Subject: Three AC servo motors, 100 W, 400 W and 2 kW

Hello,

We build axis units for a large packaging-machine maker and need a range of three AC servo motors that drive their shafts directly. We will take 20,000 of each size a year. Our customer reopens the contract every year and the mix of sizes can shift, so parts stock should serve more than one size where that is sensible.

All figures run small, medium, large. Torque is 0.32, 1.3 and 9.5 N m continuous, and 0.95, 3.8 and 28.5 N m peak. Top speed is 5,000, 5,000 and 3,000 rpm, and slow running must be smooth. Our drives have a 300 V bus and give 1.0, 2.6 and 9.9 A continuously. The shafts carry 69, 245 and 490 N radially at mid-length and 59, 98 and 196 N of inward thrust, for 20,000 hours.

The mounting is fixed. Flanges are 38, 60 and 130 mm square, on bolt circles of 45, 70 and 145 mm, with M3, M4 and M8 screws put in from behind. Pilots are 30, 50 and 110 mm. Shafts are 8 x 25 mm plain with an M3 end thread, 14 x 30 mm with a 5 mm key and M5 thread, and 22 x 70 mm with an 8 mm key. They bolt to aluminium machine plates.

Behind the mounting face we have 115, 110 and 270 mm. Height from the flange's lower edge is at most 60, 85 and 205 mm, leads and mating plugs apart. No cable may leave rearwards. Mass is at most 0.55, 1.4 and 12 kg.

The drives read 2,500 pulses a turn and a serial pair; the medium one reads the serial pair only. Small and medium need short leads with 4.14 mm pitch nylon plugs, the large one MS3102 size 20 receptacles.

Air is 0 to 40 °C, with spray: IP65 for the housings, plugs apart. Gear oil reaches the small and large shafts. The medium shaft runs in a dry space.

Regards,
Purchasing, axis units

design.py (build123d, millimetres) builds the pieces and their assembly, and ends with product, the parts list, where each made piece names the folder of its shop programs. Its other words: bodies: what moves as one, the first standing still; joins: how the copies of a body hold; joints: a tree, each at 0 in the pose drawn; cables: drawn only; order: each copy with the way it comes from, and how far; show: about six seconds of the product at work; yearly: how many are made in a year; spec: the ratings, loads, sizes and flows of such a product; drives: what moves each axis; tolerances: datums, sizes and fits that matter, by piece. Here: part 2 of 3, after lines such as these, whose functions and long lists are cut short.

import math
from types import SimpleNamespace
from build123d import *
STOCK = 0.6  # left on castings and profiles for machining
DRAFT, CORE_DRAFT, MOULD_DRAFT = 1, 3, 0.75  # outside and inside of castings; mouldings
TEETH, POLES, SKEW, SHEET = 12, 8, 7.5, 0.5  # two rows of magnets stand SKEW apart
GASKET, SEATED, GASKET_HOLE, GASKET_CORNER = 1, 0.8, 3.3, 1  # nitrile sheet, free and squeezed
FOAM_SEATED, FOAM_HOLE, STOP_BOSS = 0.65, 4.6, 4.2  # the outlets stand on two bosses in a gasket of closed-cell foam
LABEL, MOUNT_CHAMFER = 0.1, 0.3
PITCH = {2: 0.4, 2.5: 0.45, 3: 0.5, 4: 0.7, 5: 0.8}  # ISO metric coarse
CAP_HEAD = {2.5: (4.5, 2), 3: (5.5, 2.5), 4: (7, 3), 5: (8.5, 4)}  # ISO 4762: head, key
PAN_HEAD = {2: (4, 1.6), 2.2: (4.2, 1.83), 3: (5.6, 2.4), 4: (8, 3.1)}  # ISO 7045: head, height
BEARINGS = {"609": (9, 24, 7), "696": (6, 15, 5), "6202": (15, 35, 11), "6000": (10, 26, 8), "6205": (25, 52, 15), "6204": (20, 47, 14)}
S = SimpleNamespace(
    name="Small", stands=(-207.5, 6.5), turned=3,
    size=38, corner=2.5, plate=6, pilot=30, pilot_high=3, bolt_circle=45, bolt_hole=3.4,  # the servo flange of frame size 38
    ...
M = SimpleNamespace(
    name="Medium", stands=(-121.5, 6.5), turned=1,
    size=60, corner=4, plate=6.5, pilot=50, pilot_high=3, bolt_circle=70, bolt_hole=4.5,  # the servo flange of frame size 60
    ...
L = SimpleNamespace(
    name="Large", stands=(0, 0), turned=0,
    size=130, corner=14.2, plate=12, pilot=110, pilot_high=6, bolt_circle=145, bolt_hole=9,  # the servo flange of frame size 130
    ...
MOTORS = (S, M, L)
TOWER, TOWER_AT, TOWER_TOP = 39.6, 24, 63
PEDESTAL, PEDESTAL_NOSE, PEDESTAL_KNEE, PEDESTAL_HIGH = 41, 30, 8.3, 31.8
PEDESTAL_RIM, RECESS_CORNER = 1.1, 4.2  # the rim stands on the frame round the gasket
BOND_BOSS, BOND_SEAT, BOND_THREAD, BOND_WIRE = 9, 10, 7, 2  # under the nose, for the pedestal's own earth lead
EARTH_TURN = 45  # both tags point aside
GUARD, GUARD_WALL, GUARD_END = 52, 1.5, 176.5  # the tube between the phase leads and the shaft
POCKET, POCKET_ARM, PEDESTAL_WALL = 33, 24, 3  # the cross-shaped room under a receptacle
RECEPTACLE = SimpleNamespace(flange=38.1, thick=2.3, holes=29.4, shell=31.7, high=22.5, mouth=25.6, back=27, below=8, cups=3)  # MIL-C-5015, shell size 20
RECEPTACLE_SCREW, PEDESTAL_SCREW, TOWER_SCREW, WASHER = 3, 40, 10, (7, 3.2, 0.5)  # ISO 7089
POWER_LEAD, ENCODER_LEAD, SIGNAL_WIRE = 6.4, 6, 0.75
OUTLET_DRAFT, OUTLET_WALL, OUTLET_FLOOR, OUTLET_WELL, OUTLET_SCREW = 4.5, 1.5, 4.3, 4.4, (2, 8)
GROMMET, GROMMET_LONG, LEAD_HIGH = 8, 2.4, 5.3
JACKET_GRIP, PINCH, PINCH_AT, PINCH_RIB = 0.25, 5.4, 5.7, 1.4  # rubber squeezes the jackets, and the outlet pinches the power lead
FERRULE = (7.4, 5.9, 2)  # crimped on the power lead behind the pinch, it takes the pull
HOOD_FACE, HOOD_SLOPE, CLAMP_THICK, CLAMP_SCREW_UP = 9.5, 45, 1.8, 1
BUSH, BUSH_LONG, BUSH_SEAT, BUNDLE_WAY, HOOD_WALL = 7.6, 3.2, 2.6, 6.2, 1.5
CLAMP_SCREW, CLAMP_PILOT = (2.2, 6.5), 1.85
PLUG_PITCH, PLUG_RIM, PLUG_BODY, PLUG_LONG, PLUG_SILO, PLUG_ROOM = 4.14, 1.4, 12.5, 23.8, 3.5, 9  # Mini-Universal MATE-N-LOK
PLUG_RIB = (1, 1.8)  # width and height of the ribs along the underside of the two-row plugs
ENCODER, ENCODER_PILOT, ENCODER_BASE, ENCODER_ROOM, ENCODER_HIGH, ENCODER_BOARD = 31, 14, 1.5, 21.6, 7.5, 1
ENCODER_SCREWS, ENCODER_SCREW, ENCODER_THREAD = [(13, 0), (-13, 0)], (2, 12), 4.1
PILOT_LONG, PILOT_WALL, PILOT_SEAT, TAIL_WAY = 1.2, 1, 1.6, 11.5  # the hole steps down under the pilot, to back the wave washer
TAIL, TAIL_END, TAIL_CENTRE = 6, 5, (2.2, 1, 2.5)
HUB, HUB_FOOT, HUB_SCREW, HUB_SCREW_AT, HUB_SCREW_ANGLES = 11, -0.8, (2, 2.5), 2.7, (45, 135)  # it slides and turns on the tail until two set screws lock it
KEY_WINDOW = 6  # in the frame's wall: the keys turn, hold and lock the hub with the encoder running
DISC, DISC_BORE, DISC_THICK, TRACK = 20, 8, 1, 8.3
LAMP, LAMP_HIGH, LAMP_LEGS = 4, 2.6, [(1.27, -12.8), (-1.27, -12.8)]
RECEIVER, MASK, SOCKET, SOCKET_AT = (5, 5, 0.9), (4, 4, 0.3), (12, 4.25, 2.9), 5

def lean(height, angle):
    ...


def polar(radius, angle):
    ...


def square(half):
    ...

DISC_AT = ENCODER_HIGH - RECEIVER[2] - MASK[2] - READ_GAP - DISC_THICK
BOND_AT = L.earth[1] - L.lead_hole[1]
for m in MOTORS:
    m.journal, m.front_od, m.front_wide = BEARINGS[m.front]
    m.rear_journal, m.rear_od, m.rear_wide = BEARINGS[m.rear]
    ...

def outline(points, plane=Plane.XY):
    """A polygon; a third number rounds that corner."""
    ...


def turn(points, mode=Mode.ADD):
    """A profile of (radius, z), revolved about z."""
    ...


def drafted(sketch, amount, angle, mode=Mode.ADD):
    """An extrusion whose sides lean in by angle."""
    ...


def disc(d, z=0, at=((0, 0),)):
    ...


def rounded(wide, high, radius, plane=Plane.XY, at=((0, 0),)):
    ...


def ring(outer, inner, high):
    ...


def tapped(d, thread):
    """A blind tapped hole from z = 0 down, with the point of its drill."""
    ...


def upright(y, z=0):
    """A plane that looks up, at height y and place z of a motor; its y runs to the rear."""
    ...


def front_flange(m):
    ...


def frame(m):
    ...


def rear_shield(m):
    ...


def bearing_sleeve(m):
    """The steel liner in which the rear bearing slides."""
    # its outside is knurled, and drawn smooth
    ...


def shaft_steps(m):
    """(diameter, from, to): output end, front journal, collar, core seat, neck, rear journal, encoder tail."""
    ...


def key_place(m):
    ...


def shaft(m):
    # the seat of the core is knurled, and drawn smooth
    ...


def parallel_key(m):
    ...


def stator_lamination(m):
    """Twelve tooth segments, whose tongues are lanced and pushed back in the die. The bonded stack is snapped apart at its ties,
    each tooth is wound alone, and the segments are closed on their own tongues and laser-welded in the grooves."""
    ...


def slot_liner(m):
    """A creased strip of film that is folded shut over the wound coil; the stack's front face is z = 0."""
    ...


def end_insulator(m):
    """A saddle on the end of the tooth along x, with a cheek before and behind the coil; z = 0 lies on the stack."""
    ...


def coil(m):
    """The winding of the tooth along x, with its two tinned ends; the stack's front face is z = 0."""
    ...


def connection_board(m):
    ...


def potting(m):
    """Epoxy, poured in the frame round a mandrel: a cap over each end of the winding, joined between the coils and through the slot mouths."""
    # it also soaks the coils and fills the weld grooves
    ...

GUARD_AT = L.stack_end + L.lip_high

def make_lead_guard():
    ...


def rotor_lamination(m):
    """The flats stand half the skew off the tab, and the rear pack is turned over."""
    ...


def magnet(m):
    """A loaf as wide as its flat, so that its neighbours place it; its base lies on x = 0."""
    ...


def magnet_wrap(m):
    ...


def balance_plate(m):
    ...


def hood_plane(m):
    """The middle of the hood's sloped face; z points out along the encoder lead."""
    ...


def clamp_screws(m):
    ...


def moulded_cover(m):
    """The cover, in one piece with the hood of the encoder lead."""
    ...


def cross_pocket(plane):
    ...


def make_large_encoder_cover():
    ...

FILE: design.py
# ---- Pedestal of the large motor; it stands on z = 0 under its receptacle, and y runs to the rear
def pedestal_slope(inset):
    top = PEDESTAL_HIGH + STOCK
    return outline([(inset - PEDESTAL_NOSE, PEDESTAL_KNEE), (inset + 0.6 - PEDESTAL / 2, top), (-PEDESTAL, top), (-PEDESTAL, PEDESTAL_KNEE)], Plane.YZ)


def pedestal_room():
    """The way of the leads, and room under the nose for two earth tags: the frame's, and the pedestal's own on a boss."""
    top, wall, foot = PEDESTAL_HIGH + STOCK, PEDESTAL_WALL, Plane.XY.offset(-STOCK)
    with BuildPart() as room:
        drafted(rounded(POCKET_ARM, PEDESTAL_NOSE - wall - 10, 2, foot, [(0, (wall - PEDESTAL_NOSE - 10) / 2)]), top, DRAFT)
        extrude(pedestal_slope(wall + 1.2), PEDESTAL, both=True, mode=Mode.SUBTRACT)
        drafted(rounded(BOND_BOSS, 2 * BOND_BOSS - 1, 3, Plane.XY.offset(top), [(0, BOND_AT - BOND_BOSS / 2)]), BOND_SEAT - top, DRAFT, Mode.SUBTRACT)
        drafted(cross_pocket(foot), top + STOCK, DRAFT)
    return room.part


def pedestal_casting():
    half = PEDESTAL / 2
    with BuildPart() as casting:
        drafted(rounded(PEDESTAL, PEDESTAL_NOSE + half, 2.5, Plane.XY.offset(-STOCK), [(0, (half - PEDESTAL_NOSE) / 2)]), PEDESTAL_HIGH + 2 * STOCK, DRAFT)
        extrude(pedestal_slope(0), PEDESTAL, both=True, mode=Mode.SUBTRACT)
        add(pedestal_room(), mode=Mode.SUBTRACT)
    return casting.part


def pedestal_recess():
    half = PEDESTAL / 2
    return rounded(PEDESTAL - 2 * PEDESTAL_RIM, PEDESTAL_NOSE + half - 2 * PEDESTAL_RIM, RECESS_CORNER, at=[(0, (half - PEDESTAL_NOSE) / 2)])


def make_pedestal():
    with BuildPart() as pedestal:
        add(pedestal_casting())
        split(bisect_by=Plane.XY, keep=Keep.TOP)
        split(bisect_by=Plane.XY.offset(PEDESTAL_HIGH), keep=Keep.BOTTOM)
        extrude(pedestal_recess(), SEATED, mode=Mode.SUBTRACT)
        extrude(disc(RECEPTACLE_SCREW + 0.4, 0, square(RECEPTACLE.holes / 2)), PEDESTAL_HIGH, mode=Mode.SUBTRACT)
        with Locations(Pos(0, BOND_AT, BOND_SEAT) * Rot(0, 180, 0)):
            add(tapped(L.earth[2], BOND_THREAD), mode=Mode.SUBTRACT)
    return pedestal.part


# ---- Gaskets: (width, length, middle, corner) of rim and window, and the holes with their size
def pedestal_gasket_plan():
    half, inset = PEDESTAL / 2, 2 * PEDESTAL_RIM + 0.6
    rim = (PEDESTAL - inset, PEDESTAL_NOSE + half - inset, (half - PEDESTAL_NOSE) / 2, RECESS_CORNER)
    return rim, (half - 0.5, PEDESTAL_NOSE + 9.5, (18.5 - PEDESTAL_NOSE) / 2, GASKET_CORNER), square(RECEPTACLE.holes / 2), GASKET_HOLE


def receptacle_gasket_plan():
    return (TOWER, TOWER, 0, GASKET_CORNER), RECEPTACLE.back + 1, square(RECEPTACLE.holes / 2), GASKET_HOLE


def outlet_gasket_plan(m):
    """It is bedded in sealant on both faces, and its window keeps clear of the seam between frame and shield."""
    (wide, long, _), (start, end), (x, y) = m.outlet, m.window, m.outlet_screw
    return (wide, long, long / 2, 2 * GASKET_CORNER), (wide - 6.2, end - start, (start + end) / 2, GASKET_CORNER), [(x, y), (-x, y)], FOAM_HOLE


def gasket(rim, window, holes, hole):
    cut = lambda wide, long, middle, corner: rounded(wide, long, corner, at=[(0, middle)])
    with BuildPart() as part:
        extrude(cut(*rim), GASKET)
        extrude(cut(*window) if isinstance(window, tuple) else disc(window), GASKET, mode=Mode.SUBTRACT)
        extrude(disc(hole, 0, holes), GASKET, mode=Mode.SUBTRACT)
    return part.part


# ---- Outlet of the power lead; it stands on z = 0, its front at y = 0
def grommet_outline(y=0):
    with BuildSketch(Plane.XZ.offset(-y)) as sketch:
        Rectangle(GROMMET, LEAD_HIGH, align=(Align.CENTER, Align.MIN))
        with Locations((0, LEAD_HIGH)):
            Circle(GROMMET / 2)
    return sketch.sketch


def outlet_body(m, inset):
    (wide, long, high), (flat, tail) = m.outlet, m.outlet_roof
    drop = inset * math.hypot(1, (high - tail) / (long - flat))
    with BuildPart() as body:
        drafted(rounded(wide - 2 * inset, long - 2 * inset, 2.7 - inset, at=[(0, long / 2)]), high - inset, OUTLET_DRAFT)
        extrude(outline([(flat, high - drop), (long, tail - drop), (long, high), (flat, high)] if inset else [(flat, high), (long, tail), (long, high)], Plane.YZ), wide, both=True, mode=Mode.SUBTRACT)
    return body.part


def outlet_wells(m, wide, z):
    x, y = m.outlet_screw
    with BuildSketch(Plane.XY.offset(z)) as sketch:
        for side in (1, -1):
            SlotCenterPoint((side * (x + 5), y), (side * x, y), wide)
    return sketch.sketch


def outlet_room(m):
    high = m.outlet[2]
    with BuildPart() as room:
        add(outlet_body(m, OUTLET_WALL))
        drafted(outlet_wells(m, OUTLET_WELL + 2.2, high), -high, MOULD_DRAFT, Mode.SUBTRACT)
        if m is M:  # two ribs pinch the lead; in the small outlet the screws' wells do
            wide = m.outlet[0] / 2
            ribs = rounded(wide, PINCH_RIB, 0.5, Plane.XY.offset(high), [(side * (wide + PINCH) / 2, PINCH_AT) for side in (1, -1)])
            drafted(ribs, 1.5 - high, MOULD_DRAFT, Mode.SUBTRACT)
    return room.part


def outlet_cover(m):
    (x, y), high = m.outlet_screw, m.outlet[2]
    with BuildPart() as cover:
        add(outlet_body(m, 0))
        fillet([e for e in cover.edges() if e.bounding_box().min.Z > m.outlet_roof[1] - 0.5], 0.6)
        add(outlet_room(m), mode=Mode.SUBTRACT)
        drafted(outlet_wells(m, OUTLET_WELL + 0.25, high), OUTLET_FLOOR - high, MOULD_DRAFT, Mode.SUBTRACT)
        extrude(disc(STOP_BOSS, 0, [(x, y), (-x, y)]), -FOAM_SEATED)
        extrude(disc(OUTLET_SCREW[0] + 0.3, 0, [(x, y), (-x, y)]), high, both=True, mode=Mode.SUBTRACT)
        extrude(grommet_outline(), -GROMMET_LONG, mode=Mode.SUBTRACT)
    return cover.part


def make_outlet_grommet():
    with BuildPart() as grommet:
        extrude(Plane.XZ.location.inverse() * grommet_outline(), GROMMET_LONG - 0.4)
        extrude(disc(POWER_LEAD - JACKET_GRIP, 0, [(0, LEAD_HIGH)]), GROMMET_LONG, mode=Mode.SUBTRACT)
    return grommet.part


def lead_clamp(m):
    with BuildPart() as clamp:
        drafted(rounded(m.hood - 0.2, HOOD_FACE, 0.8), CLAMP_THICK, 2)
        extrude(disc(ENCODER_LEAD + 0.2), CLAMP_THICK, mode=Mode.SUBTRACT)
        extrude(disc(CLAMP_SCREW[0] + 0.2, 0, clamp_screws(m)), CLAMP_THICK, mode=Mode.SUBTRACT)
    return clamp.part


def make_lead_bush():
    return ring(BUSH, ENCODER_LEAD - JACKET_GRIP, BUSH_LONG)


# ---- Encoder, in heights above its seat
def make_encoder_frame():
    """Base with a pilot, a wall that carries the board, two screw posts, a cradle for the lamp and two windows for the hub's keys."""
    pilot, room, high = ENCODER_PILOT / 2 - 0.04, ENCODER_ROOM / 2, ENCODER_HIGH
    slope, hole = lean(high, MOULD_DRAFT), pilot - PILOT_WALL
    with BuildPart() as part:
        turn([(hole, -PILOT_LONG), (pilot - 0.3, -PILOT_LONG), (pilot, 0.3 - PILOT_LONG), (pilot, 0), (ENCODER / 2, 0), (ENCODER / 2, ENCODER_BASE), (room + 1.4, ENCODER_BASE),
              (room + 1.4 - slope, high), (room + slope, high), (room, ENCODER_BASE), (hole, ENCODER_BASE)])
        drafted(disc(4.4, ENCODER_BASE, ENCODER_SCREWS), high - ENCODER_BASE, MOULD_DRAFT)
        extrude(disc(ENCODER_SCREW[0] + 0.2, 0, ENCODER_SCREWS), high, mode=Mode.SUBTRACT)
        for angle, wide in [(-90, 7), *[(angle, KEY_WINDOW) for angle in HUB_SCREW_ANGLES]]:
            drafted(rounded(5, wide, 0.5, Plane.XY.offset(high).rotated((0, 0, angle)), [(room + 1, 0)]), ENCODER_BASE - high, MOULD_DRAFT, Mode.SUBTRACT)
        extrude(disc(LAMP + 0.1, ENCODER_BASE, [(0, -TRACK)]), -0.5, mode=Mode.SUBTRACT)
    return part.part


def hub_profile():
    top, seat = DISC_AT + DISC_THICK, DISC_BORE / 2 - 0.02
    outer = [(HUB / 2, HUB_FOOT), (HUB / 2, DISC_AT), (seat, DISC_AT), (seat, top - 0.3), (seat - 0.3, top)]
    return outer + [(TAIL / 2, top), (TAIL / 2, HUB_FOOT + 0.3), (TAIL / 2 + 0.3, HUB_FOOT)]


def hub_screw_planes(radius=HUB / 2):
    return [Plane((*polar(radius, angle), HUB_SCREW_AT), x_dir=(0, 0, 1), z_dir=(*polar(1, angle), 0)) for angle in HUB_SCREW_ANGLES]


def make_encoder_hub():
    with BuildPart() as hub:
        turn(hub_profile())
        for plane in hub_screw_planes():
            extrude(plane * disc(HUB_SCREW[0]), -HUB / 2, mode=Mode.SUBTRACT)
    return hub.part


def make_encoder_disc():
    return ring(DISC, DISC_BORE, DISC_THICK)


def make_encoder_lamp():
    """A lamp with a collimating lens; its legs pass round the disc and up into the board."""
    foot = ENCODER_BASE - 0.5
    with BuildPart() as lamp:
        extrude(disc(LAMP, foot, [(0, -TRACK)]), LAMP_HIGH)
        fillet(lamp.edges().group_by(Axis.Z)[-1], 1.2)
        for x, y in LAMP_LEGS:
            with Locations((x, y - 0.2, ENCODER_BASE + 0.2)):
                Box(0.4, -TRACK - y, 0.4, align=(Align.CENTER, Align.MIN, Align.MIN))
                Box(0.4, 0.4, ENCODER_HIGH + ENCODER_BOARD - ENCODER_BASE + 0.3, align=(Align.CENTER, Align.MIN, Align.MIN))
    return lamp.part


def make_encoder_board():
    with BuildPart() as board:
        extrude(disc(ENCODER), ENCODER_BOARD)
        extrude(disc(ENCODER_SCREW[0] + 0.2, 0, ENCODER_SCREWS), ENCODER_BOARD, mode=Mode.SUBTRACT)
        extrude(disc(0.8, 0, LAMP_LEGS), ENCODER_BOARD, mode=Mode.SUBTRACT)
    return board.part


def block(size):
    with BuildPart() as part:
        Box(*size, align=(Align.CENTER, Align.CENTER, Align.MIN))
    return part.part


def make_encoder_receiver():
    return block(RECEIVER)


def make_encoder_mask():
    return block(MASK)


def make_encoder_socket():
    """To the JST SH pattern, ten poles, side entry, with the lead's keyed plug in it; the wires leave toward +y."""
    wide, deep, high = SOCKET
    with BuildPart() as socket:
        add(block(SOCKET))
        with Locations((0, deep / 2, high / 2)):
            Box(wide - 1, 2, high - 0.6, align=(Align.CENTER, Align.MIN, Align.CENTER))
    return socket.part


# ---- Bought parts
def bearing_ring(name, outer):
    bore, outside, wide = BEARINGS[name]
    race = (bore + 0.32 * (outside - bore)) / 2
    with BuildPart() as part:
        if outer:
            turn([(race + 0.3, 0), (outside / 2 - 0.3, 0), (outside / 2, 0.3), (outside / 2, wide - 0.3), (outside / 2 - 0.3, wide), (race + 0.3, wide)])
        else:
            add(ring(2 * race, bore, wide))
    return part.part


def floating_ring(name, outer):
    """The rear bearing's outer ring slides in its sleeve: the row of balls holds it against the wave washer."""
    bore, outside, wide = BEARINGS[name]
    with BuildPart() as part:
        add(bearing_ring(name, outer))
        with Locations((0, 0, wide / 2)):
            Torus((bore + outside) / 4, 0.14 * (outside - bore) + 0.02 * outer, mode=Mode.SUBTRACT if outer else Mode.ADD)
    return part.part


def circlip(m):
    """DIN 472, sprung into its groove."""
    thick, groove, _, lug, back, hole, gap = m.circlip
    outer = groove / 2
    reach, across = outer - lug + hole, gap / 2 + hole
    angle = math.asin(across / reach)
    with BuildPart() as clip:
        with BuildSketch():
            Circle(outer + back)
            with Locations((0, -0.2 * back)):
                Circle(outer - 0.8 * back, mode=Mode.SUBTRACT)
            with Locations(Rot(0, 0, math.degrees(angle)) * Pos(-gap / 4, -outer)):
                Rectangle(2 * hole + gap / 2, 2 * lug)
            mirror(about=Plane.YZ)
            Circle(outer, mode=Mode.INTERSECT)
            Rectangle(gap, 2 * outer, align=(Align.CENTER, Align.MAX), mode=Mode.SUBTRACT)
            with Locations(*[(side * across, -reach * math.cos(angle)) for side in (-1, 1)]):
                Circle(hole / 2, mode=Mode.SUBTRACT)
        extrude(amount=thick)
    return clip.part


def wave_washer(m):
    """Three waves, pressed down to its working height."""
    outer, inner, thick, high = m.wave
    wave = (high - thick) / 2
    edge = lambda d: Edge.make_spline([(*polar(d / 2, a), wave + wave * math.cos(math.radians(3 * a))) for a in range(0, 360, 10)], periodic=True)
    with BuildPart() as washer:
        extrude(Face.make_surface_from_curves(edge(inner), edge(outer)), amount=thick, dir=(0, 0, 1))
    return washer.part


SEAL_WIDE = 7


def shaft_seal(m):
    """DIN 3760 type A; the air side lies on z = 0."""
    r, room = m.journal / 2, (m.seal - m.journal) / 2
    case = [(0.93, 0), (1, 0.1), (1, 0.9), (0.93, 1), (0.76, 1), (0.72, 0.95), (0.72, 0.28)]
    lip = [(0.3, 0.28), (0.25, 0.42), (0.3, 0.56), (0.3, 0.76), (0.36, 0.8), (0.36, 0.88), (0.3, 0.95), (0.23, 0.95), (0, 0.72), (0.205, 0.28), (0.12, 0.1), (0.16, 0), (0.36, 0), (0.42, 0.1), (0.52, 0.1), (0.58, 0)]
    with BuildPart() as seal:
        turn([(r + a * room, b * SEAL_WIDE) for a, b in case] + [(r + a * SEAL_WIDE, b * SEAL_WIDE) for a, b in lip])
    return seal.part


def o_ring(bore, cord):
    with BuildPart() as part:
        Torus((bore - cord) / 2, cord / 2)
    return part.part


def set_screw(d, long):
    """ISO 4026; its socket end lies on z = 0."""
    with BuildPart() as screw:
        extrude(disc(d), -long)
        chamfer(screw.edges().filter_by(GeomType.CIRCLE), d / 8)
        with BuildSketch():
            RegularPolygon(0.225 * d, 6, major_radius=False)
        extrude(amount=-d / 2, mode=Mode.SUBTRACT)
    return screw.part


def cap_screw(d, long):
    head, key = CAP_HEAD[d]
    with BuildPart() as screw:
        turn([(0, -long), (0.38 * d, -long), (d / 2, 0.12 * d - long), (d / 2, 0), (head / 2, 0), (head / 2, 0.9 * d), (head / 2 - 0.1 * d, d), (0, d)])
        with BuildSketch(Plane.XY.offset(d)):
            RegularPolygon(key / 2, 6, major_radius=False)
        extrude(amount=-0.55 * d, mode=Mode.SUBTRACT)
    return screw.part


def pan_screw(d, long, pointed=False):
    head, high = PAN_HEAD[d]
    tip = [(0.1 * d, -long), (d / 2, 0.8 * d - long)] if pointed else [(0.38 * d, -long), (d / 2, 0.12 * d - long)]
    with BuildPart() as screw:
        turn([(0, -long), *tip, (d / 2, 0), (head / 2, 0), (head / 2, 0.45 * high), (0.3 * head, high), (0, high)])
        with BuildSketch(Plane.XY.offset(high)):
            with PolarLocations(0, 2, angular_range=180):
                Rectangle(0.5 * head, 0.12 * head)
        extrude(amount=-0.55 * high, mode=Mode.SUBTRACT)
    return screw.part


TAG = 0.3


def earth_tag(d):
    """A solder tag; its tail rises along +y."""
    with BuildPart() as tag:
        extrude(disc(2.2 * d), TAG)
        extrude(outline([(0.9 * d, 0), (1.1 * d, 0), (2.1 * d, 0.6 * d), (2.1 * d, 0.6 * d + TAG), (1.1 * d, TAG), (0.9 * d, TAG)], Plane.YZ), 0.4 * d, both=True)
        extrude(disc(d + 0.2), TAG, mode=Mode.SUBTRACT)
    return tag.part


def lead_sleeve(m):
    """Lines the hole through which the phase leads leave; z = 0 is the outlet's seat."""
    hole = m.lead_hole[2] - 0.04
    with BuildPart() as sleeve:
        with Locations((0, 0, FOAM_SEATED - m.sleeve_lining)):
            add(ring(hole, hole - 0.6, m.sleeve_lining))
    return sleeve.part


def power_pins():
    return square(3.8)


def receptacle(pins, pin):
    """MS3102A20 box receptacle; its flange stands on z = 0."""
    c = RECEPTACLE
    crest, root, pitch = c.shell / 2, c.shell / 2 - 0.7, 25.4 / 18
    thread = [p for k in range(11) for p in ((crest, c.high - (k + 0.7) * pitch), (root, c.high - (k + 1.2) * pitch))]
    with BuildPart() as part:
        extrude(rounded(c.flange, c.flange, 3.5), c.thick)
        turn([(0, 7), (c.mouth / 2, 7), (c.mouth / 2, c.high), (root, c.high), *thread, (root, 0), (c.back / 2, 0), (c.back / 2, -c.below), (0, -c.below)])
        extrude(rounded(2, 2.4, 0.4, Plane.XY.offset(7), [(0, -c.mouth / 2)]), c.high - 9)
        with BuildSketch(Plane.XY.offset(7)):
            Circle(c.mouth / 2)
            with Locations((0, -c.mouth / 2)):
                Rectangle(2, 2.4, mode=Mode.SUBTRACT)
        extrude(amount=c.high, mode=Mode.SUBTRACT)
        extrude(disc(pin, -c.below - c.cups, pins), c.below + c.cups + c.high - 5)
        extrude(disc(RECEPTACLE_SCREW + 0.2, 0, square(c.holes / 2)), c.thick, mode=Mode.SUBTRACT)
    return part.part


def make_power_receptacle():
    return receptacle(power_pins(), 2.4)


def encoder_pins():
    return [polar(9, k * 360 / 11 + 90) for k in range(11)] + [polar(4.2, k * 60) for k in range(6)]


def make_encoder_receptacle():
    return receptacle(encoder_pins(), 1.6)


def plug_cavities(columns, rows):
    return [((i - (columns - 1) / 2) * PLUG_PITCH, (j - (rows - 1) / 2) * PLUG_PITCH) for j in range(rows) for i in range(columns)]


def lead_plug(columns, rows):
    """A nylon plug; the wires enter at z = 0, the latch lies on +y."""
    # the crimped pins in its cavities aren't drawn
    wide, high, cavities = columns * PLUG_PITCH + PLUG_RIM, rows * PLUG_PITCH + PLUG_RIM, plug_cavities(columns, rows)
    with BuildPart() as plug:
        extrude(rounded(wide, high, 0.5), PLUG_BODY)
        extrude(rounded(PLUG_SILO, PLUG_SILO, 0.5, Plane.XY.offset(PLUG_BODY), cavities), PLUG_LONG - PLUG_BODY)
        extrude(rounded(3.2, 3.2, 0.2, at=cavities), PLUG_ROOM, mode=Mode.SUBTRACT)
        extrude(disc(2.4, PLUG_LONG, cavities), -8, mode=Mode.SUBTRACT)
        if rows == 2:
            extrude(rounded(PLUG_RIB[0], 2 * PLUG_RIB[1], 0.4, at=[(side * (wide - PLUG_RIB[0]) / 2, -high / 2) for side in (1, -1)]), PLUG_BODY)
        latch = [(-0.2, 8), (1.7, 8), (3, 3), (4, 3), (2.8, 9), (2.6, 18), (0.8, 18.5), (0.6, 16.5), (1.6, 16.3), (1.6, 10.5), (-0.2, 10.5)]
        extrude(outline([(high / 2 + y, z) for y, z in latch], Plane.YZ), 2.2, both=True)
    return plug.part


def label(m, points, side_at):
    """A self-adhesive label of outline (y, z) on the +x side; side_at(z) is the housing's half width there."""
    start, end = min(p[1] for p in points), max(p[1] for p in points)
    skin = [(side_at(start), start), (side_at(start) + LABEL, start), (side_at(end) + LABEL, end), (side_at(end), end)]
    with BuildPart() as part:
        if m is S:
            turn(skin)
        else:
            extrude(outline(skin, Plane.XZ), m.top, both=True)
        extrude(outline(points, Plane.YZ), m.size, dir=(1, 0, 0), mode=Mode.INTERSECT)
    return part.part


def warning_label(m):
    side, z, y = m.warning
    high = side * 0.95
    points = [(y + high * 0.58, z, side / 14), (y - high * 0.42, z + side * 0.55, side / 14), (y - high * 0.42, z - side * 0.55, side / 14)]
    return label(m, points, lambda at: m.top - (m is S) * lean(at - m.shield_at + STOCK, DRAFT))


def nameplate(m):
    long, high = m.nameplate
    middle = m.frame_at + m.frame_long / 2 if m is L else m.cover_at + m.cover_long / 2
    points = [(a * high / 2, middle + b * long / 2, 0.8) for a, b in square(1)]
    return label(m, points, lambda at: m.top - (m is not L) * lean(at - m.cover_at, MOULD_DRAFT))


# ---- The made pieces of each size
def make_small_front_flange(): return front_flange(S)
def make_medium_front_flange(): return front_flange(M)
def make_large_front_flange(): return front_flange(L)
def make_small_frame(): return frame(S)
def make_medium_frame(): return frame(M)
def make_large_frame(): return frame(L)
def make_small_rear_shield(): return rear_shield(S)
def make_medium_rear_shield(): return rear_shield(M)
def make_large_rear_shield(): return rear_shield(L)
def make_small_bearing_sleeve(): return bearing_sleeve(S)
def make_medium_bearing_sleeve(): return bearing_sleeve(M)
def make_large_bearing_sleeve(): return bearing_sleeve(L)
def make_small_shaft(): return shaft(S)
def make_medium_shaft(): return shaft(M)
def make_large_shaft(): return shaft(L)
def make_small_stator_lamination(): return stator_lamination(S)
def make_medium_stator_lamination(): return stator_lamination(M)
def make_large_stator_lamination(): return stator_lamination(L)
def make_small_slot_liner(): return slot_liner(S)
def make_medium_slot_liner(): return slot_liner(M)
def make_large_slot_liner(): return slot_liner(L)
def make_small_end_insulator(): return end_insulator(S)
def make_medium_end_insulator(): return end_insulator(M)
def make_large_end_insulator(): return end_insulator(L)
def make_small_connection_board(): return connection_board(S)
def make_medium_connection_board(): return connection_board(M)
def make_large_connection_board(): return connection_board(L)
def make_small_rotor_lamination(): return rotor_lamination(S)
def make_medium_rotor_lamination(): return rotor_lamination(M)
def make_large_rotor_lamination(): return rotor_lamination(L)
def make_small_balance_plate(): return balance_plate(S)
def make_medium_balance_plate(): return balance_plate(M)
def make_large_balance_plate(): return balance_plate(L)
def make_small_encoder_cover(): return moulded_cover(S)
def make_medium_encoder_cover(): return moulded_cover(M)
def make_small_outlet_cover(): return outlet_cover(S)
def make_medium_outlet_cover(): return outlet_cover(M)
def make_small_outlet_gasket(): return gasket(*outlet_gasket_plan(S))
def make_medium_outlet_gasket(): return gasket(*outlet_gasket_plan(M))
def make_small_lead_clamp(): return lead_clamp(S)
def make_medium_lead_clamp(): return lead_clamp(M)
def make_pedestal_gasket(): return gasket(*pedestal_gasket_plan())
def make_receptacle_gasket(): return gasket(*receptacle_gasket_plan())


# ---- Places
FLIP = Rot(0, 180, 0)


def at(m, z=0, x=0, y=0):
    return Pos(*m.stands, m.top) * Rot(0, 0, 180 + m.turned) * Rot(90, 0, 0) * Pos(x, y, z)


def on_top(m, y, z, x=0):
    return at(m, x=x) * upright(y, z).location


def on_hood(m, z=0, x=0, y=0):
    return at(m, m.cover_at) * hood_plane(m).location * Pos(x, y, z)


def on_outlet(m, z=0, x=0, y=0):
    return on_top(m, m.outlet_seat + FOAM_SEATED, m.outlet_at) * Pos(x, y, z)


def on_earth(m, z=0):
    return on_top(m, m.outlet_seat + z, m.earth[1], m.earth[0]) * Rot(0, 0, {"Small": 100, "Medium": -90, "Large": -EARTH_TURN}[m.name])


def round_axis(count, start=0):
    return [Rot(0, 0, start + k * 360 / count) for k in range(count)]


def turned_over(long):
    return Pos(0, 0, long) * Rot(180, 0, 0)


def sheet_places(m):
    return [at(m, m.stack_at + k * SHEET) for k in range(m.sheets)]


def core_places(m):
    return [place * Rot(0, 0, m.key_angle) * (turned_over(SHEET) if k >= m.sheets / 2 else Pos()) for k, place in enumerate(sheet_places(m))]


def tooth_places(m, z=0):
    """On each tooth, and then on each tooth's other side or end."""
    return [at(m, m.stack_at) * spin * side * Pos(0, 0, z) for side in (Pos(), turned_over(m.stack)) for spin in round_axis(TEETH)]


def magnet_places(m):
    return [at(m, m.stack_at + row * m.stack / 2) * spin * Pos(m.core_r, 0) for row in (0, 1) for spin in round_axis(POLES, m.key_angle + (0.5 - row) * SKEW)]


def groove_middle(o_ring):
    return o_ring[1] + o_ring[2] / 2


def lying_plug(x, y, heading, dip, roll, columns, rows):
    pose = Rot(0, 0, heading) * Rot(0, 90 + dip, 0) * Rot(0, 0, 90 + roll)
    half_x, half_y = (columns * PLUG_PITCH + PLUG_RIM) / 2, (rows * PLUG_PITCH + PLUG_RIM) / 2
    nose = (PLUG_PITCH + PLUG_RIM - PLUG_SILO) / 2
    corners = [(a * (half_x - cut - 0.5), b * (half_y - cut - 0.5), z) for a, b in square(1) for cut, z in ((0, PLUG_BODY), (nose, PLUG_LONG))]
    corners += [(a * (half_x - 0.48), 0.48 - half_y - PLUG_RIB[1], PLUG_BODY) for a in (1, -1) if rows == 2]
    return Pos(x, y, 0.5 * math.cos(math.radians(dip)) - min((pose * Pos(*c)).position.Z for c in corners)) * pose


S.power_plug, S.encoder_plug = lying_plug(-207, -93, 198, 15, -20, 2, 2), lying_plug(-220, -79.5, 160, 0, -90, 5, 3)
M.power_plug, M.encoder_plug = lying_plug(-11, -19, 172, 18, 0, 2, 2), lying_plug(-40, -51, 12, 3, 10, 3, 2)
PEDESTAL_FOOT = on_top(L, L.top, L.lead_hole[1])
RECEPTACLE_SEATS = [PEDESTAL_FOOT * Pos(0, 0, PEDESTAL_HIGH + SEATED), on_top(L, TOWER_TOP + SEATED, L.cover_at + TOWER_AT)]
EARTH_SEATS = [on_earth(L), PEDESTAL_FOOT * Pos(0, BOND_AT, BOND_SEAT) * FLIP * Rot(0, 0, -EARTH_TURN)]
BOARD_AT = ENCODER_HIGH + ENCODER_BOARD

if __name__ == "__main__":
    copies = lambda piece, places: [place * piece for place in places]
    each = lambda piece, place, motors=MOTORS: copies(piece, [place(m) for m in motors])
    body_screws = lambda m: copies(cap_screw(m.tie, m.tie_length), [at(m, m.tie_seat, *p) * FLIP for p in m.ties])
    cover_screws = lambda m: copies(cap_screw(*m.cover_screw), [at(m, m.cover_at + m.cover_screw_seat, *p) for p in m.cover_screws])
    joint_rings = lambda m: copies(o_ring(m.stator, m.joint_ring[0]), [at(m, m.frame_at + groove_middle(m.joint_ring)), at(m, m.shield_at - groove_middle(m.joint_ring))])
    cover_ring = lambda m: at(m, m.cover_at + groove_middle(m.cover_ring)) * o_ring(m.cover_bore, m.cover_ring[0])
    coils = lambda m: copies(coil(m), [at(m, m.stack_at) * spin for spin in round_axis(TEETH)])
    plates = lambda m, piece: copies(piece, [at(m, m.stack_at - m.balance), at(m, m.stack_end)])
    on_flange = lambda seat, z=0: [seat * Pos(*p, RECEPTACLE.thick + z) for p in square(RECEPTACLE.holes / 2)]
    receptacle_screws = lambda seat, long: copies(pan_screw(RECEPTACLE_SCREW, long), on_flange(seat, WASHER[2]))
    assembly = Compound(children=[
        at(S) * make_small_front_flange(),  # Small front flange-1
        at(S, S.frame_at) * make_small_frame(),  # Small frame-1
        at(S, S.shield_at) * make_small_rear_shield(),  # Small rear shield-1
        at(S, S.rear_at) * make_small_bearing_sleeve(),  # Small bearing sleeve-1
        at(S, S.cover_at) * make_small_encoder_cover(),  # Small encoder cover-1
        at(S) * make_small_shaft(),  # Small shaft-1
        *copies(make_small_stator_lamination(), sheet_places(S)),  # Small stator lamination
        *copies(make_small_slot_liner(), tooth_places(S)),  # Small slot liner
        *copies(make_small_end_insulator(), tooth_places(S, S.stack)),  # Small end insulator
        *coils(S),  # Small stator coil
        at(S, S.board_at) * make_small_connection_board(),  # Small connection board-1
        at(S) * potting(S),  # Small potting-1
        *copies(make_small_rotor_lamination(), core_places(S)),  # Small rotor lamination
        *plates(S, make_small_balance_plate()),  # Small balance plate
        *copies(magnet(S), magnet_places(S)),  # Small rotor magnet
        at(S, S.stack_at) * magnet_wrap(S),  # Small magnet wrap-1
        at(S, S.front_at) * bearing_ring(S.front, True),  # Small front bearing outer ring-1
        at(S, S.front_at) * bearing_ring(S.front, False),  # Small front bearing inner ring-1
        at(S, S.rear_at) * floating_ring(S.rear, True),  # Small rear bearing outer ring-1
        at(S, S.rear_at) * floating_ring(S.rear, False),  # Small rear bearing inner ring-1
        at(S, S.circlip_at) * circlip(S),  # Small circlip-1
        at(S, S.rear_at + S.rear_wide) * wave_washer(S),  # Small wave washer-1
        at(S, S.seal_floor - SEAL_WIDE) * shaft_seal(S),  # Small shaft seal-1
        *joint_rings(S),  # Small O-ring
        cover_ring(S),  # Small cover O-ring-1
        *body_screws(S),  # Small body screw
        *cover_screws(S),  # Small cover screw, thread lock
        on_top(S, S.outlet_seat, S.lead_hole[1], S.lead_hole[0]) * lead_sleeve(S),  # Small lead sleeve-1
        on_outlet(S, -(GASKET + SEATED) / 2) * make_small_outlet_gasket(),  # Small outlet gasket-1
        on_outlet(S) * make_small_outlet_cover(),  # Small outlet cover-1
        on_hood(S) * make_small_lead_clamp(),  # Small lead clamp-1
        at(S) * warning_label(S),  # Small warning label-1
        at(S) * nameplate(S),  # Small nameplate-1
        S.encoder_plug * lead_plug(5, 3),  # Small encoder plug-1

        at(M) * make_medium_front_flange(),  # Medium front flange-1
        at(M, M.frame_at) * make_medium_frame(),  # Medium frame-1
        at(M, M.shield_at) * make_medium_rear_shield(),  # Medium rear shield-1
        at(M, M.rear_at) * make_medium_bearing_sleeve(),  # Medium bearing sleeve-1
        at(M, M.cover_at) * make_medium_encoder_cover(),  # Medium encoder cover-1
        at(M) * make_medium_shaft(),  # Medium shaft-1
        at(M) * key_place(M) * parallel_key(M),  # Medium key-1
        *copies(make_medium_stator_lamination(), sheet_places(M)),  # Medium stator lamination
        *copies(make_medium_slot_liner(), tooth_places(M)),  # Medium slot liner
        *copies(make_medium_end_insulator(), tooth_places(M, M.stack)),  # Medium end insulator
        *coils(M),  # Medium stator coil
        at(M, M.board_at) * make_medium_connection_board(),  # Medium connection board-1
        at(M) * potting(M),  # Medium potting-1
        *copies(make_medium_rotor_lamination(), core_places(M)),  # Medium rotor lamination
        *plates(M, make_medium_balance_plate()),  # Medium balance plate
        *copies(magnet(M), magnet_places(M)),  # Medium rotor magnet
        at(M, M.stack_at) * magnet_wrap(M),  # Medium magnet wrap-1
        at(M, M.front_at) * bearing_ring(M.front, True),  # Medium front bearing outer ring-1
        at(M, M.front_at) * bearing_ring(M.front, False),  # Medium front bearing inner ring-1
        at(M, M.rear_at) * floating_ring(M.rear, True),  # Medium rear bearing outer ring-1
        at(M, M.rear_at) * floating_ring(M.rear, False),  # Medium rear bearing inner ring-1
        at(M, M.circlip_at) * circlip(M),  # Medium circlip-1
        at(M, M.rear_at + M.rear_wide) * wave_washer(M),  # Medium wave washer-1
        *joint_rings(M),  # Medium O-ring
        cover_ring(M),  # Medium cover O-ring-1
        *copies(o_ring(M.cover_screw[0] + 2 * M.screw_ring[0], M.screw_ring[0]), [at(M, M.seat_at + M.screw_ring[2] / 2, *p) for p in M.cover_screws]),  # Medium screw O-ring
        *body_screws(M),  # Medium body screw
        *cover_screws(M),  # Medium cover screw, thread lock
        on_top(M, M.outlet_seat, M.lead_hole[1], M.lead_hole[0]) * lead_sleeve(M),  # Medium lead sleeve-1
        on_outlet(M, -(GASKET + SEATED) / 2) * make_medium_outlet_gasket(),  # Medium outlet gasket-1
        on_outlet(M) * make_medium_outlet_cover(),  # Medium outlet cover-1
        on_hood(M) * make_medium_lead_clamp(),  # Medium lead clamp-1
        at(M) * warning_label(M),  # Medium warning label-1
        at(M) * nameplate(M),  # Medium nameplate-1
        M.encoder_plug * lead_plug(3, 2),  # Medium encoder plug-1

        at(L) * make_large_front_flange(),  # Large front flange-1
        at(L, L.frame_at) * make_large_frame(),  # Large frame-1
        at(L, L.shield_at) * make_large_rear_shield(),  # Large rear shield-1
        at(L, L.rear_at) * make_large_bearing_sleeve(),  # Large bearing sleeve-1
        at(L, L.cover_at) * make_large_encoder_cover(),  # Large encoder cover-1
        at(L) * make_large_shaft(),  # Large shaft-1
        at(L) * key_place(L) * parallel_key(L),  # Large key-1
        *copies(make_large_stator_lamination(), sheet_places(L)),  # Large stator lamination
        *copies(make_large_slot_liner(), tooth_places(L)),  # Large slot liner
        *copies(make_large_end_insulator(), tooth_places(L, L.stack)),  # Large end insulator
        *coils(L),  # Large stator coil
        at(L, L.board_at) * make_large_connection_board(),  # Large connection board-1
        at(L) * potting(L),  # Large potting-1
        *copies(make_large_rotor_lamination(), core_places(L)),  # Large rotor lamination
        *plates(L, make_large_balance_plate()),  # Large balance plate
        *copies(magnet(L), magnet_places(L)),  # Large rotor magnet
        at(L, L.stack_at) * magnet_wrap(L),  # Large magnet wrap-1
        at(L, L.front_at) * bearing_ring(L.front, True),  # Large front bearing outer ring-1
        at(L, L.front_at) * bearing_ring(L.front, False),  # Large front bearing inner ring-1
        at(L, L.rear_at) * floating_ring(L.rear, True),  # Large rear bearing outer ring-1
        at(L, L.rear_at) * floating_ring(L.rear, False),  # Large rear bearing inner ring-1
        at(L, L.circlip_at) * circlip(L),  # Large circlip-1
        at(L, L.rear_at + L.rear_wide) * wave_washer(L),  # Large wave washer-1
        at(L, L.seal_floor - SEAL_WIDE) * shaft_seal(L),  # Large shaft seal-1
        *joint_rings(L),  # Large O-ring
        cover_ring(L),  # Large cover O-ring-1
        at(L, GUARD_AT) * make_lead_guard(),  # Lead guard-1
        *body_screws(L),  # Large body screw
        *cover_screws(L),  # Large cover screw, thread lock
        on_top(L, L.outlet_seat, L.lead_hole[1], L.lead_hole[0]) * lead_sleeve(L),  # Large lead sleeve-1
        *copies(earth_tag(L.earth[2]), EARTH_SEATS),  # Large earth tag
        *copies(pan_screw(*L.earth[2:]), [seat * Pos(0, 0, TAG) for seat in EARTH_SEATS]),  # Large earth screw
        PEDESTAL_FOOT * Pos(0, 0, (SEATED - GASKET) / 2) * make_pedestal_gasket(),  # Pedestal gasket-1
        PEDESTAL_FOOT * make_pedestal(),  # Pedestal-1
        *copies(make_receptacle_gasket(), [seat * Pos(0, 0, -(GASKET + SEATED) / 2) for seat in RECEPTACLE_SEATS]),  # Receptacle gasket
        RECEPTACLE_SEATS[0] * make_power_receptacle(),  # Power receptacle-1
        RECEPTACLE_SEATS[1] * make_encoder_receptacle(),  # Encoder receptacle-1
        *copies(ring(*WASHER), [place for seat in RECEPTACLE_SEATS for place in on_flange(seat)]),  # Receptacle washer
        *receptacle_screws(RECEPTACLE_SEATS[0], PEDESTAL_SCREW),  # Pedestal screw, thread lock
        *receptacle_screws(RECEPTACLE_SEATS[1], TOWER_SCREW),  # Receptacle screw, thread lock
        at(L) * warning_label(L),  # Large warning label-1
        at(L) * Rot(0, 0, 180) * nameplate(L),  # Large nameplate-1

        *each(make_encoder_frame(), lambda m: at(m, m.seat_at)),  # Encoder frame
        *each(make_encoder_lamp(), lambda m: at(m, m.seat_at)),  # Encoder lamp
        *each(make_encoder_hub(), lambda m: at(m, m.seat_at)),  # Encoder hub
        *each(make_encoder_disc(), lambda m: at(m, m.seat_at + DISC_AT)),  # Encoder disc

        *copies(set_screw(*HUB_SCREW), [at(m, m.seat_at) * plane.location for m in MOTORS for plane in hub_screw_planes(shaft_steps(m)[-1][0] / 2 + HUB_SCREW[1])]),  # Hub screw, thread lock
        *each(make_encoder_board(), lambda m: at(m, m.seat_at + ENCODER_HIGH)),  # Encoder board
        *each(make_encoder_receiver(), lambda m: at(m, m.seat_at + ENCODER_HIGH - RECEIVER[2], 0, -TRACK)),  # Encoder receiver
        *each(make_encoder_mask(), lambda m: at(m, m.seat_at + ENCODER_HIGH - RECEIVER[2] - MASK[2], 0, -TRACK)),  # Encoder mask
        *each(make_encoder_socket(), lambda m: at(m, m.seat_at + BOARD_AT, 0, SOCKET_AT)),  # Encoder socket
        *copies(pan_screw(*ENCODER_SCREW), [at(m, m.seat_at + BOARD_AT, *p) for m in MOTORS for p in ENCODER_SCREWS]),  # Encoder screw, thread lock
        *each(earth_tag(S.earth[2]), on_earth, (S, M)),  # Earth tag
        *each(pan_screw(*S.earth[2:]), lambda m: on_earth(m, TAG), (S, M)),  # Earth screw
        *each(make_outlet_grommet(), lambda m: on_outlet(m, y=GROMMET_LONG) * Rot(90, 0, 0), (S, M)),  # Outlet grommet
        *each(ring(*FERRULE), lambda m: on_outlet(m, LEAD_HIGH, y=m.ferrule_at) * Rot(-90, 0, 0), (S, M)),  # Lead ferrule
        *copies(pan_screw(*OUTLET_SCREW), [on_outlet(m, OUTLET_FLOOR, side * m.outlet_screw[0], m.outlet_screw[1]) for m in (S, M) for side in (1, -1)]),  # Outlet screw, thread lock
        *each(make_lead_bush(), lambda m: on_hood(m, 0.2 - BUSH_LONG), (S, M)),  # Lead bush
        *copies(pan_screw(*CLAMP_SCREW, True), [on_hood(m, CLAMP_THICK, *p) for m in (S, M) for p in clamp_screws(m)]),  # Clamp screw
        *each(lead_plug(2, 2), lambda m: m.power_plug, (S, M)),  # Power plug
    ])


# ---- The product: parts list, joins, wiring and order of assembly
def made(name, material, finish, **more):
    return {name: {"folder": name.lower().replace(" ", "_"), "material": material, "finish": finish, **more}}


def bought(name, what, **more):
    return {name: {"bought": what, **more}}


def names(piece, last=1, first=1):
    return [f"{piece}-{k}" for k in range(first, last + 1)]


WHITE, SILVER, BLACK, GREY, NYLON = "#ece8e1", "#bdbbb2", "#141513", "#37383a", "#efe4d0 plastic"
BLACK_STEEL, NITRILE, FOAM, FILM = "blackened steel", "rubber NBR", "foam", "PET"


def o_ring_name(outside, cord):
    return f"ORING {outside - 2 * cord:g}x{cord}"


def motor_pieces(m):
    n, housing = m.name, {"Small": WHITE + " paint", "Medium": SILVER + " paint", "Large": BLACK + " paint"}[m.name]
    locating = "deep groove ball bearing {}-{} C3, {} x {} x {}".format(m.front, "2RS" if m is M else "ZZ", *BEARINGS[m.front])
    floating = "deep groove ball bearing {}-ZZ C3, {} x {} x {}".format(m.rear, *BEARINGS[m.rear])
    pieces = {
        # the large flange is painted wherever it isn't turned, its edges too
        **made(f"{n} front flange", "aluminium A356" if m is L else "aluminium A380", "aluminium", **({"inside": housing} if m is L else {})),
        **made(f"{n} frame", "aluminium 6063-T6", housing),
        **made(f"{n} rear shield", "aluminium A380", housing),
        **made(f"{n} bearing sleeve", "free-cutting steel 11SMnPb30", "bright steel"),
        **made(f"{n} encoder cover", *{"Small": ("PBT-GF30", WHITE + " plastic"), "Medium": ("PBT-GF30", GREY + " plastic"), "Large": ("aluminium A380", housing)}[n]),
        **made(f"{n} shaft", "steel C45", "bright steel"),
        **made(f"{n} stator lamination", "electrical steel M400-50A", "grey steel"),
        **made(f"{n} slot liner", FILM, "#e9e2c8 plastic", flexible=True),  # class F laminate: the aramid paper on both faces of the film isn't listed
        **made(f"{n} end insulator", "PPS-GF40", "black plastic"),
        **bought(f"{n} stator coil", f"enamelled copper winding wire, class F, grade 1, {m.wire} mm, {m.turns} turns", material="copper", finish="copper",
                 grams=round(0.0089 * m.turns * m.coil_turn * math.pi * m.wire ** 2 / 4, 1)),
        **made(f"{n} connection board", "FR4", "green"),
        **bought(f"{n} potting", "two-part epoxy potting resin, class F, heat-conducting", material="epoxy", finish="#2b2622 plastic"),
        **made(f"{n} rotor lamination", "electrical steel M400-50A", "grey steel"),
        **made(f"{n} balance plate", "brass C260", "brass"),
        **bought(f"{n} rotor magnet", f"neodymium loaf magnet N42SH {m.magnet[0]} x {m.magnet[1]} x {m.stack / 2:g}, nickel-plated", material="neodymium", finish="nickel",
                 grams=round(0.0075 * 0.8 * m.magnet[0] * m.magnet[1] * m.stack / 2, 1)),
        **bought(f"{n} magnet wrap", f"glass fibre banding tape {m.wrap} mm, resin-bonded", material="glass fibre", finish="#d8cfa4 plastic", grams=round(0.0019 * math.pi * m.rotor * m.wrap * m.stack, 1)),
        **bought(f"{n} front bearing outer ring", locating, material="steel", finish="bright steel"),
        **bought(f"{n} front bearing inner ring", locating, material="steel", finish="bright steel"),
        **bought(f"{n} rear bearing outer ring", floating, material="steel", finish="bright steel"),
        **bought(f"{n} rear bearing inner ring", floating, material="steel", finish="bright steel"),
        **bought(f"{n} circlip", f"bore circlip DIN 472 {m.front_od} x {m.circlip[0]}, groove {m.circlip[1]} x {m.circlip[2]}", material="spring steel", finish="blackened spring steel", flexible=True),
        **bought(f"{n} wave washer", f"wave spring washer for bearing {m.rear}, {m.wave[0]} x {m.wave[1]} x {m.wave[2]}, free height {m.preload[0]}, {m.preload[1]} N at {m.wave[3]}",
                 material="spring steel", finish="bright steel", flexible=True),
        **bought(f"{n} O-ring", o_ring_name(m.stator, m.joint_ring[0])),
        **bought(f"{n} cover O-ring", o_ring_name(m.cover_bore, m.cover_ring[0])),  # all O-rings are fitted with grease
        **bought(f"{n} body screw", f"through bolt M{m.tie} x {m.tie_length}, hexagon socket head, class 10.9", material="steel", finish=BLACK_STEEL,
                 threads=[{"male": True, "d": m.tie, "pitch": PITCH[m.tie], "from": [0, 0, 6 * m.tie - m.tie_length], "to": [0, 0, -m.tie_length]}]),
        **bought(f"{n} cover screw, thread lock", "ISO4762 M{}x{}".format(*m.cover_screw), finish=BLACK_STEEL),
        **bought(f"{n} lead sleeve", f"silicone-coated glass sleeving, {m.lead_hole[2]} mm", material="silicone", finish="white rubber"),
        **bought(f"{n} warning label", "self-adhesive polyester label, hot surface", material="PET", finish="#e3c51c plastic"),
        **bought(f"{n} nameplate", "self-adhesive polyester rating label", material="PET", finish="#c9c9c2 plastic"),
    }
    if m.key:
        pieces |= bought(f"{n} key", "parallel key DIN6885 {} {} x {} x {}, steel C45".format("A" if m is L else "AB", *m.key[:3]), material="steel C45", finish="bright steel")
    if m is not M:
        pieces |= bought(f"{n} shaft seal", f"rotary shaft seal {m.journal} x {m.seal} x {SEAL_WIDE}, type A, fkm", material="rubber", finish="black rubber")
    if m is not L:
        plastic = (WHITE if m is S else GREY) + " plastic"
        pieces |= made(f"{n} outlet cover", "PBT-GF30 V0", plastic) | made(f"{n} lead clamp", "PBT-GF30", plastic)
        pieces |= made(f"{n} outlet gasket", FOAM, "#c08a52 rubber" if m is S else "#c9c2ae rubber")
    return pieces


def shared(m, piece, count=1):
    """This motor's copies of a piece that several motors use."""
    k = MOTORS.index(m)
    return names(piece, (k + 1) * count, k * count + 1)


def own(m, piece, count=1):
    return names(f"{m.name} {piece}", count)


def rotor_copies(m):
    return [*own(m, "shaft"), *own(m, "rotor lamination", m.sheets), *own(m, "balance plate", 2), *own(m, "rotor magnet", 2 * POLES), *own(m, "magnet wrap"),
            *own(m, "front bearing inner ring"), *own(m, "rear bearing inner ring"), *(own(m, "key") if m.key else []),
            *shared(m, "Encoder hub"), *shared(m, "Encoder disc"), *shared(m, "Hub screw, thread lock", 2)]


def motor_joins(m):
    one, part = lambda piece: own(m, piece)[0], lambda piece: shared(m, piece)[0]
    stator, core = own(m, "stator lamination", m.sheets), own(m, "rotor lamination", m.sheets)
    formers, liners, plates = own(m, "end insulator", 2 * TEETH), own(m, "slot liner", 2 * TEETH), own(m, "balance plate", 2)
    packs = stator, core[:m.sheets // 2], core[m.sheets // 2:]
    joins = [[sheet, after, "glue"] for pack in packs for sheet, after in zip(pack, pack[1:])]  # adhesive is dotted on in the die, and the sheets leave it as bonded packs
    joins += [[sheet, one("frame"), "press"] for sheet in stator]  # the stack is shrunk in
    joins += [[sheet, one("shaft"), "press"] for sheet in core + plates]  # on the knurl
    for k, winding in enumerate(own(m, "stator coil", TEETH)):  # the resin bonds them
        joins += [[formers[k], stator[-1], "glue"], [formers[k + TEETH], stator[0], "glue"]]
        joins += [[winding, piece, "glue"] for piece in (formers[k], liners[k], liners[k + TEETH])] + [[winding, one("connection board"), "solder"]]
    joins += [[one("potting"), one(piece), "glue"] for piece in ("frame", "connection board")]
    for k, loaf in enumerate(own(m, "rotor magnet", 2 * POLES)):  # each loaf is bonded in epoxy to all the sheets under it too
        joins += [[loaf, core[-(k // POLES)], "magnet"], [loaf, plates[k // POLES], "glue"], [loaf, one("magnet wrap"), "glue"]]
    joins += [[one("bearing sleeve"), one("rear shield"), "press"]]
    joins += [[one(f"{end} bearing inner ring"), one("shaft"), "press"] for end in ("front", "rear")]
    joins += [[part("Encoder disc"), part("Encoder hub"), "glue"], [part("Encoder mask"), part("Encoder receiver"), "glue"]]
    joins += [[part(piece), part("Encoder board"), "solder"] for piece in ("Encoder receiver", "Encoder socket", "Encoder lamp")]
    joins += [[one(piece), one("rear shield" if m is S else "frame"), "glue"] for piece in ("lead sleeve", "warning label")]
    joins += [[one("nameplate"), one("frame" if m is L else "encoder cover"), "glue"]]
    if m.key:
        joins += [[one("key"), one("shaft"), "press"]]
    if m is not M:
        joins += [[one("shaft seal"), one("front flange"), "press"]]
    if m is not L:
        joins += [[part("Outlet grommet"), one("outlet cover"), "glue"]]  # sealant
        joins += [[one("outlet gasket"), one(piece), "glue"] for piece in ("frame", "rear shield", "outlet cover")]  # sealant
    else:
        joins += [["Lead guard-1", one("potting"), "glue"]]
    return joins


def point(place, *p):
    return [round(v, 2) for v in (place * Pos(*p)).position]


def way(place, *d):
    return [round(v, 5) for v in ((place * Pos(*d)).position - place.position).normalized()]


def motor_order(m):
    n, here, up = m.name, at(m), [0, 0, 1]
    front, rear, side = way(here, 0, 0, -1), way(here, 0, 0, 1), way(here, 1, 0, 0)
    put = lambda copies, towards, travel: {"put": copies, "from": towards, "travel": travel}
    group = lambda name, *steps: {"group": f"{n} {name}", "steps": list(steps)}
    built = lambda name, towards, travel: put([f"@{n} {name}"], towards, travel)
    stacked = lambda sheets: [{"put": sheets[:1]}, *[put([sheet], rear, 3) for sheet in sheets[1:]]]
    bearing = lambda end: own(m, f"{end} bearing outer ring") + own(m, f"{end} bearing inner ring")
    stator, core, loaves = own(m, "stator lamination", m.sheets), own(m, "rotor lamination", m.sheets), own(m, "rotor magnet", 2 * POLES)
    formers, liners, plates, half = own(m, "end insulator", 2 * TEETH), own(m, "slot liner", 2 * TEETH), own(m, "balance plate", 2), m.sheets // 2
    rings = own(m, "O-ring", 2) + own(m, "cover O-ring")
    tail = m.seat_at + TAIL_END - m.stack_at + 5
    glued = lambda row: [put(row[k::2], rear, tail) for k in (0, 1)]

    def wired_cover():
        """The lead is clamped in the cover first, and plugged into the open encoder before the cover goes on."""
        out = way(on_hood(m), 0, 0, 1)
        fittings = put(shared(m, "Lead bush"), out, 8), put(own(m, "lead clamp"), out, 8), put(shared(m, "Clamp screw", 2), out, 10)
        return [group("cover", {"put": own(m, "encoder cover")}, *fittings), built("cover", rear, 25)]

    steps = [
        group("stator", *stacked(stator), put(liners[:TEETH], rear, m.stack + 5), put(liners[TEETH:], rear, m.stack + 5),
              put(formers[:TEETH], rear, 5), put(formers[TEETH:], front, 5), {"put": own(m, "stator coil", TEETH), "in_place": "wound"}, put(own(m, "connection board"), rear, 8)),
        group("front pack", *stacked(core[:half])),
        group("rear pack", *stacked(core[half:])),
        group("rotor", {"put": own(m, "shaft")}, put(plates[:1], rear, tail), built("front pack", rear, tail), *glued(loaves[:POLES]),
              built("rear pack", rear, tail), *glued(loaves[POLES:]), put(plates[1:], rear, tail),
              {"put": own(m, "magnet wrap"), "in_place": "wound"}, put(bearing("rear"), rear, 30)),
        group("front end", {"put": own(m, "front flange")}, put(bearing("front"), rear, 25), put(own(m, "circlip"), rear, 10), put(rings[:1], rear, 15),
              built("rotor", rear, m.shaft_out + 30), *([put(own(m, "shaft seal"), front, m.shaft_out + 10)] if m is not M else [])),
        group("rear end", {"put": own(m, "rear shield")}, put(own(m, "bearing sleeve"), front, 25), put(own(m, "wave washer"), front, 25), put(rings[1:2], front, 10), put(rings[2:], rear, 10)),
        group("disc", {"put": shared(m, "Encoder hub")}, put(shared(m, "Encoder disc"), rear, 5)),
        group("reader", {"put": shared(m, "Encoder board")}, put(shared(m, "Encoder receiver"), front, 5), put(shared(m, "Encoder mask"), front, 5), put(shared(m, "Encoder socket"), rear, 5)),
        put(own(m, "frame"), up, 20),
        built("stator", front, m.board_at + 5),
        *([put(own(m, "lead sleeve"), up, 15)] if m is not S else []),
        *([put(["Lead guard-1"], rear, GUARD_END - GUARD_AT + 5)] if m is L else []),
        {"put": own(m, "potting"), "in_place": "poured"},
        built("front end", front, m.seat_at + 5),
        built("rear end", rear, 35),
        put(own(m, "body screw", 4), front, m.tie_length + 5),
        put(shared(m, "Encoder frame"), rear, 10),
        put(shared(m, "Encoder lamp"), rear, 12),
        built("disc", rear, 12),
        built("reader", rear, 8),
        put(shared(m, "Encoder screw, thread lock", 2), rear, 15),
        # direct current holds the rotor at a pole; the hub is lifted to the feeler, turned to the edge of the U track and locked
        *[put([screw], way(here, *polar(1, angle), 0), 15) for screw, angle in zip(shared(m, "Hub screw, thread lock", 2), HUB_SCREW_ANGLES)],
        *([put(own(m, "screw O-ring", 4), rear, 15)] if m is M else []),
        *([put(own(m, "encoder cover"), rear, 25)] if m is L else wired_cover()),
        put(own(m, "cover screw, thread lock", 4), rear, 30),
    ]
    if m is L:
        steps += [group("pedestal", {"put": ["Pedestal-1"]}, put(["Large earth tag-2"], [0, 0, -1], 15), put(["Large earth screw-2"], [0, 0, -1], 20))]
        steps += [put([copy], up, 15) for copy in ("Large earth tag-1", "Large earth screw-1", "Pedestal gasket-1", "@Large pedestal")]
        steps += [put(names("Receptacle gasket", 2), up, 5), put(["Power receptacle-1", "Encoder receptacle-1"], up, 15), put(names("Receptacle washer", 8), up, 25)]
        steps += [put(names("Pedestal screw, thread lock", 4) + names("Receptacle screw, thread lock", 4), up, 45)]
    else:
        steps += [put(own(m, "lead sleeve"), up, 15)] if m is S else []
        steps += [put(copies, up, 15) for copies in (shared(m, "Earth tag"), shared(m, "Earth screw"), own(m, "outlet gasket"), shared(m, "Outlet grommet"), shared(m, "Lead ferrule"),
                                                     own(m, "outlet cover"), shared(m, "Outlet screw, thread lock", 2))]
        steps += [put(shared(m, "Power plug") + own(m, "encoder plug"), up, 20)]
    if m.key:
        steps += [put(own(m, "key"), way(here, *polar(1, m.key_angle), 0), 10)]
    return steps + [put(own(m, "warning label"), side, 5), put(own(m, "nameplate"), [-v for v in side] if m is L else side, 5)]


# Supply rails, all from the servo drives, which also hold breaker, contactor, dynamic brake and stop circuit:
#   small motor:  U V W,  84 V, 1.0 A (3.3 A peak), 0.5 mm2; four-pole plug (9 A), power lead, connection board, coils
#   medium motor: U V W, 106 V, 2.6 A (8.4 A peak), 0.75 mm2; four-pole plug (9 A), power lead, connection board, coils
#   large motor:  U V W, 140 V, 9.9 A (30 A peak), 2.5 mm2; receptacle 20-4 (23 A, 35 A briefly), connection board, coils
#   earth: the fourth pole of each, to a tag under a screw in the housing, and to a second one in the pedestal
#   the drives switch their 300 V bus onto all three, and the insulation is sized for that
#   encoders: 5 V, 0.15 A, the RS-422 pairs A, B, Z and a two-way RS-485 pair (medium motor: that pair only); plug or receptacle 20-29, lead, socket, encoder board
S.power_run = [(-207, 31, 50), (-202, -4, 56), (-198, -28, 59), (-191, -50, 57), (-185, -69, 51), (-181, -81, 40), (-182, -88, 30), (-187, -90, 21), (-194, -91, 16)]
S.encoder_run = [(-209, 72, 59), (-205, 51, 65), (-200, 26, 66), (-195, -1, 65), (-189, -26, 62), (-183, -44, 57), (-179, -61, 48), (-178, -73, 38), (-182, -80, 28), (-190, -82, 20), (-200, -83, 15)]
M.power_run = [(-118, 34, 67), (-116, 17, 69), (-111, 4, 66), (-101, -5, 57), (-88, -12, 43), (-72, -18, 30), (-53, -25, 21), (-33, -31, 16), (-17, -30, 18)]
M.encoder_run = [(-121, 78, 81), (-118, 61, 87), (-116, 40, 87), (-115, 19, 82), (-116, 0, 71), (-113, -12, 55), (-102, -21, 40), (-85, -30, 24), (-69, -40, 13), (-57, -47, 9)]
PHASES = ("red", "#e8d24a", "black", "green")
SIGNALS = ("red", "#3a8fd8", "#6a2c5a", "white", "black", "#d9534f", "green", "#e08030", "pink", "#2a5caa", "yellow")


def via(place, p, d):
    return ["housings", point(place, *p), way(place, *d)]


def run(points):
    """A lead through points in the room, heading from each point's last neighbour to its next."""
    return [via(Location(), p, Vector(points[min(k + 1, len(points) - 1)]) - Vector(points[max(k - 1, 0)])) for k, p in enumerate(points)]


def cable(d, finish, through):
    return {"d": d, "finish": finish + " rubber", "through": through}


def core_run(lead, offset, plug, cavity):
    """A core's way inside the jacket of its lead, and on to its pin in the plug."""
    sections = [Plane(p, x_dir=Vector(heading).cross(Vector(0, 0, 1)), z_dir=heading).location for _, p, heading in lead]
    return [via(section, (*offset, 0), (0, 0, 1)) for section in sections] + [via(plug, (*cavity, z), (0, 0, 1)) for z in (0, PLUG_ROOM)]
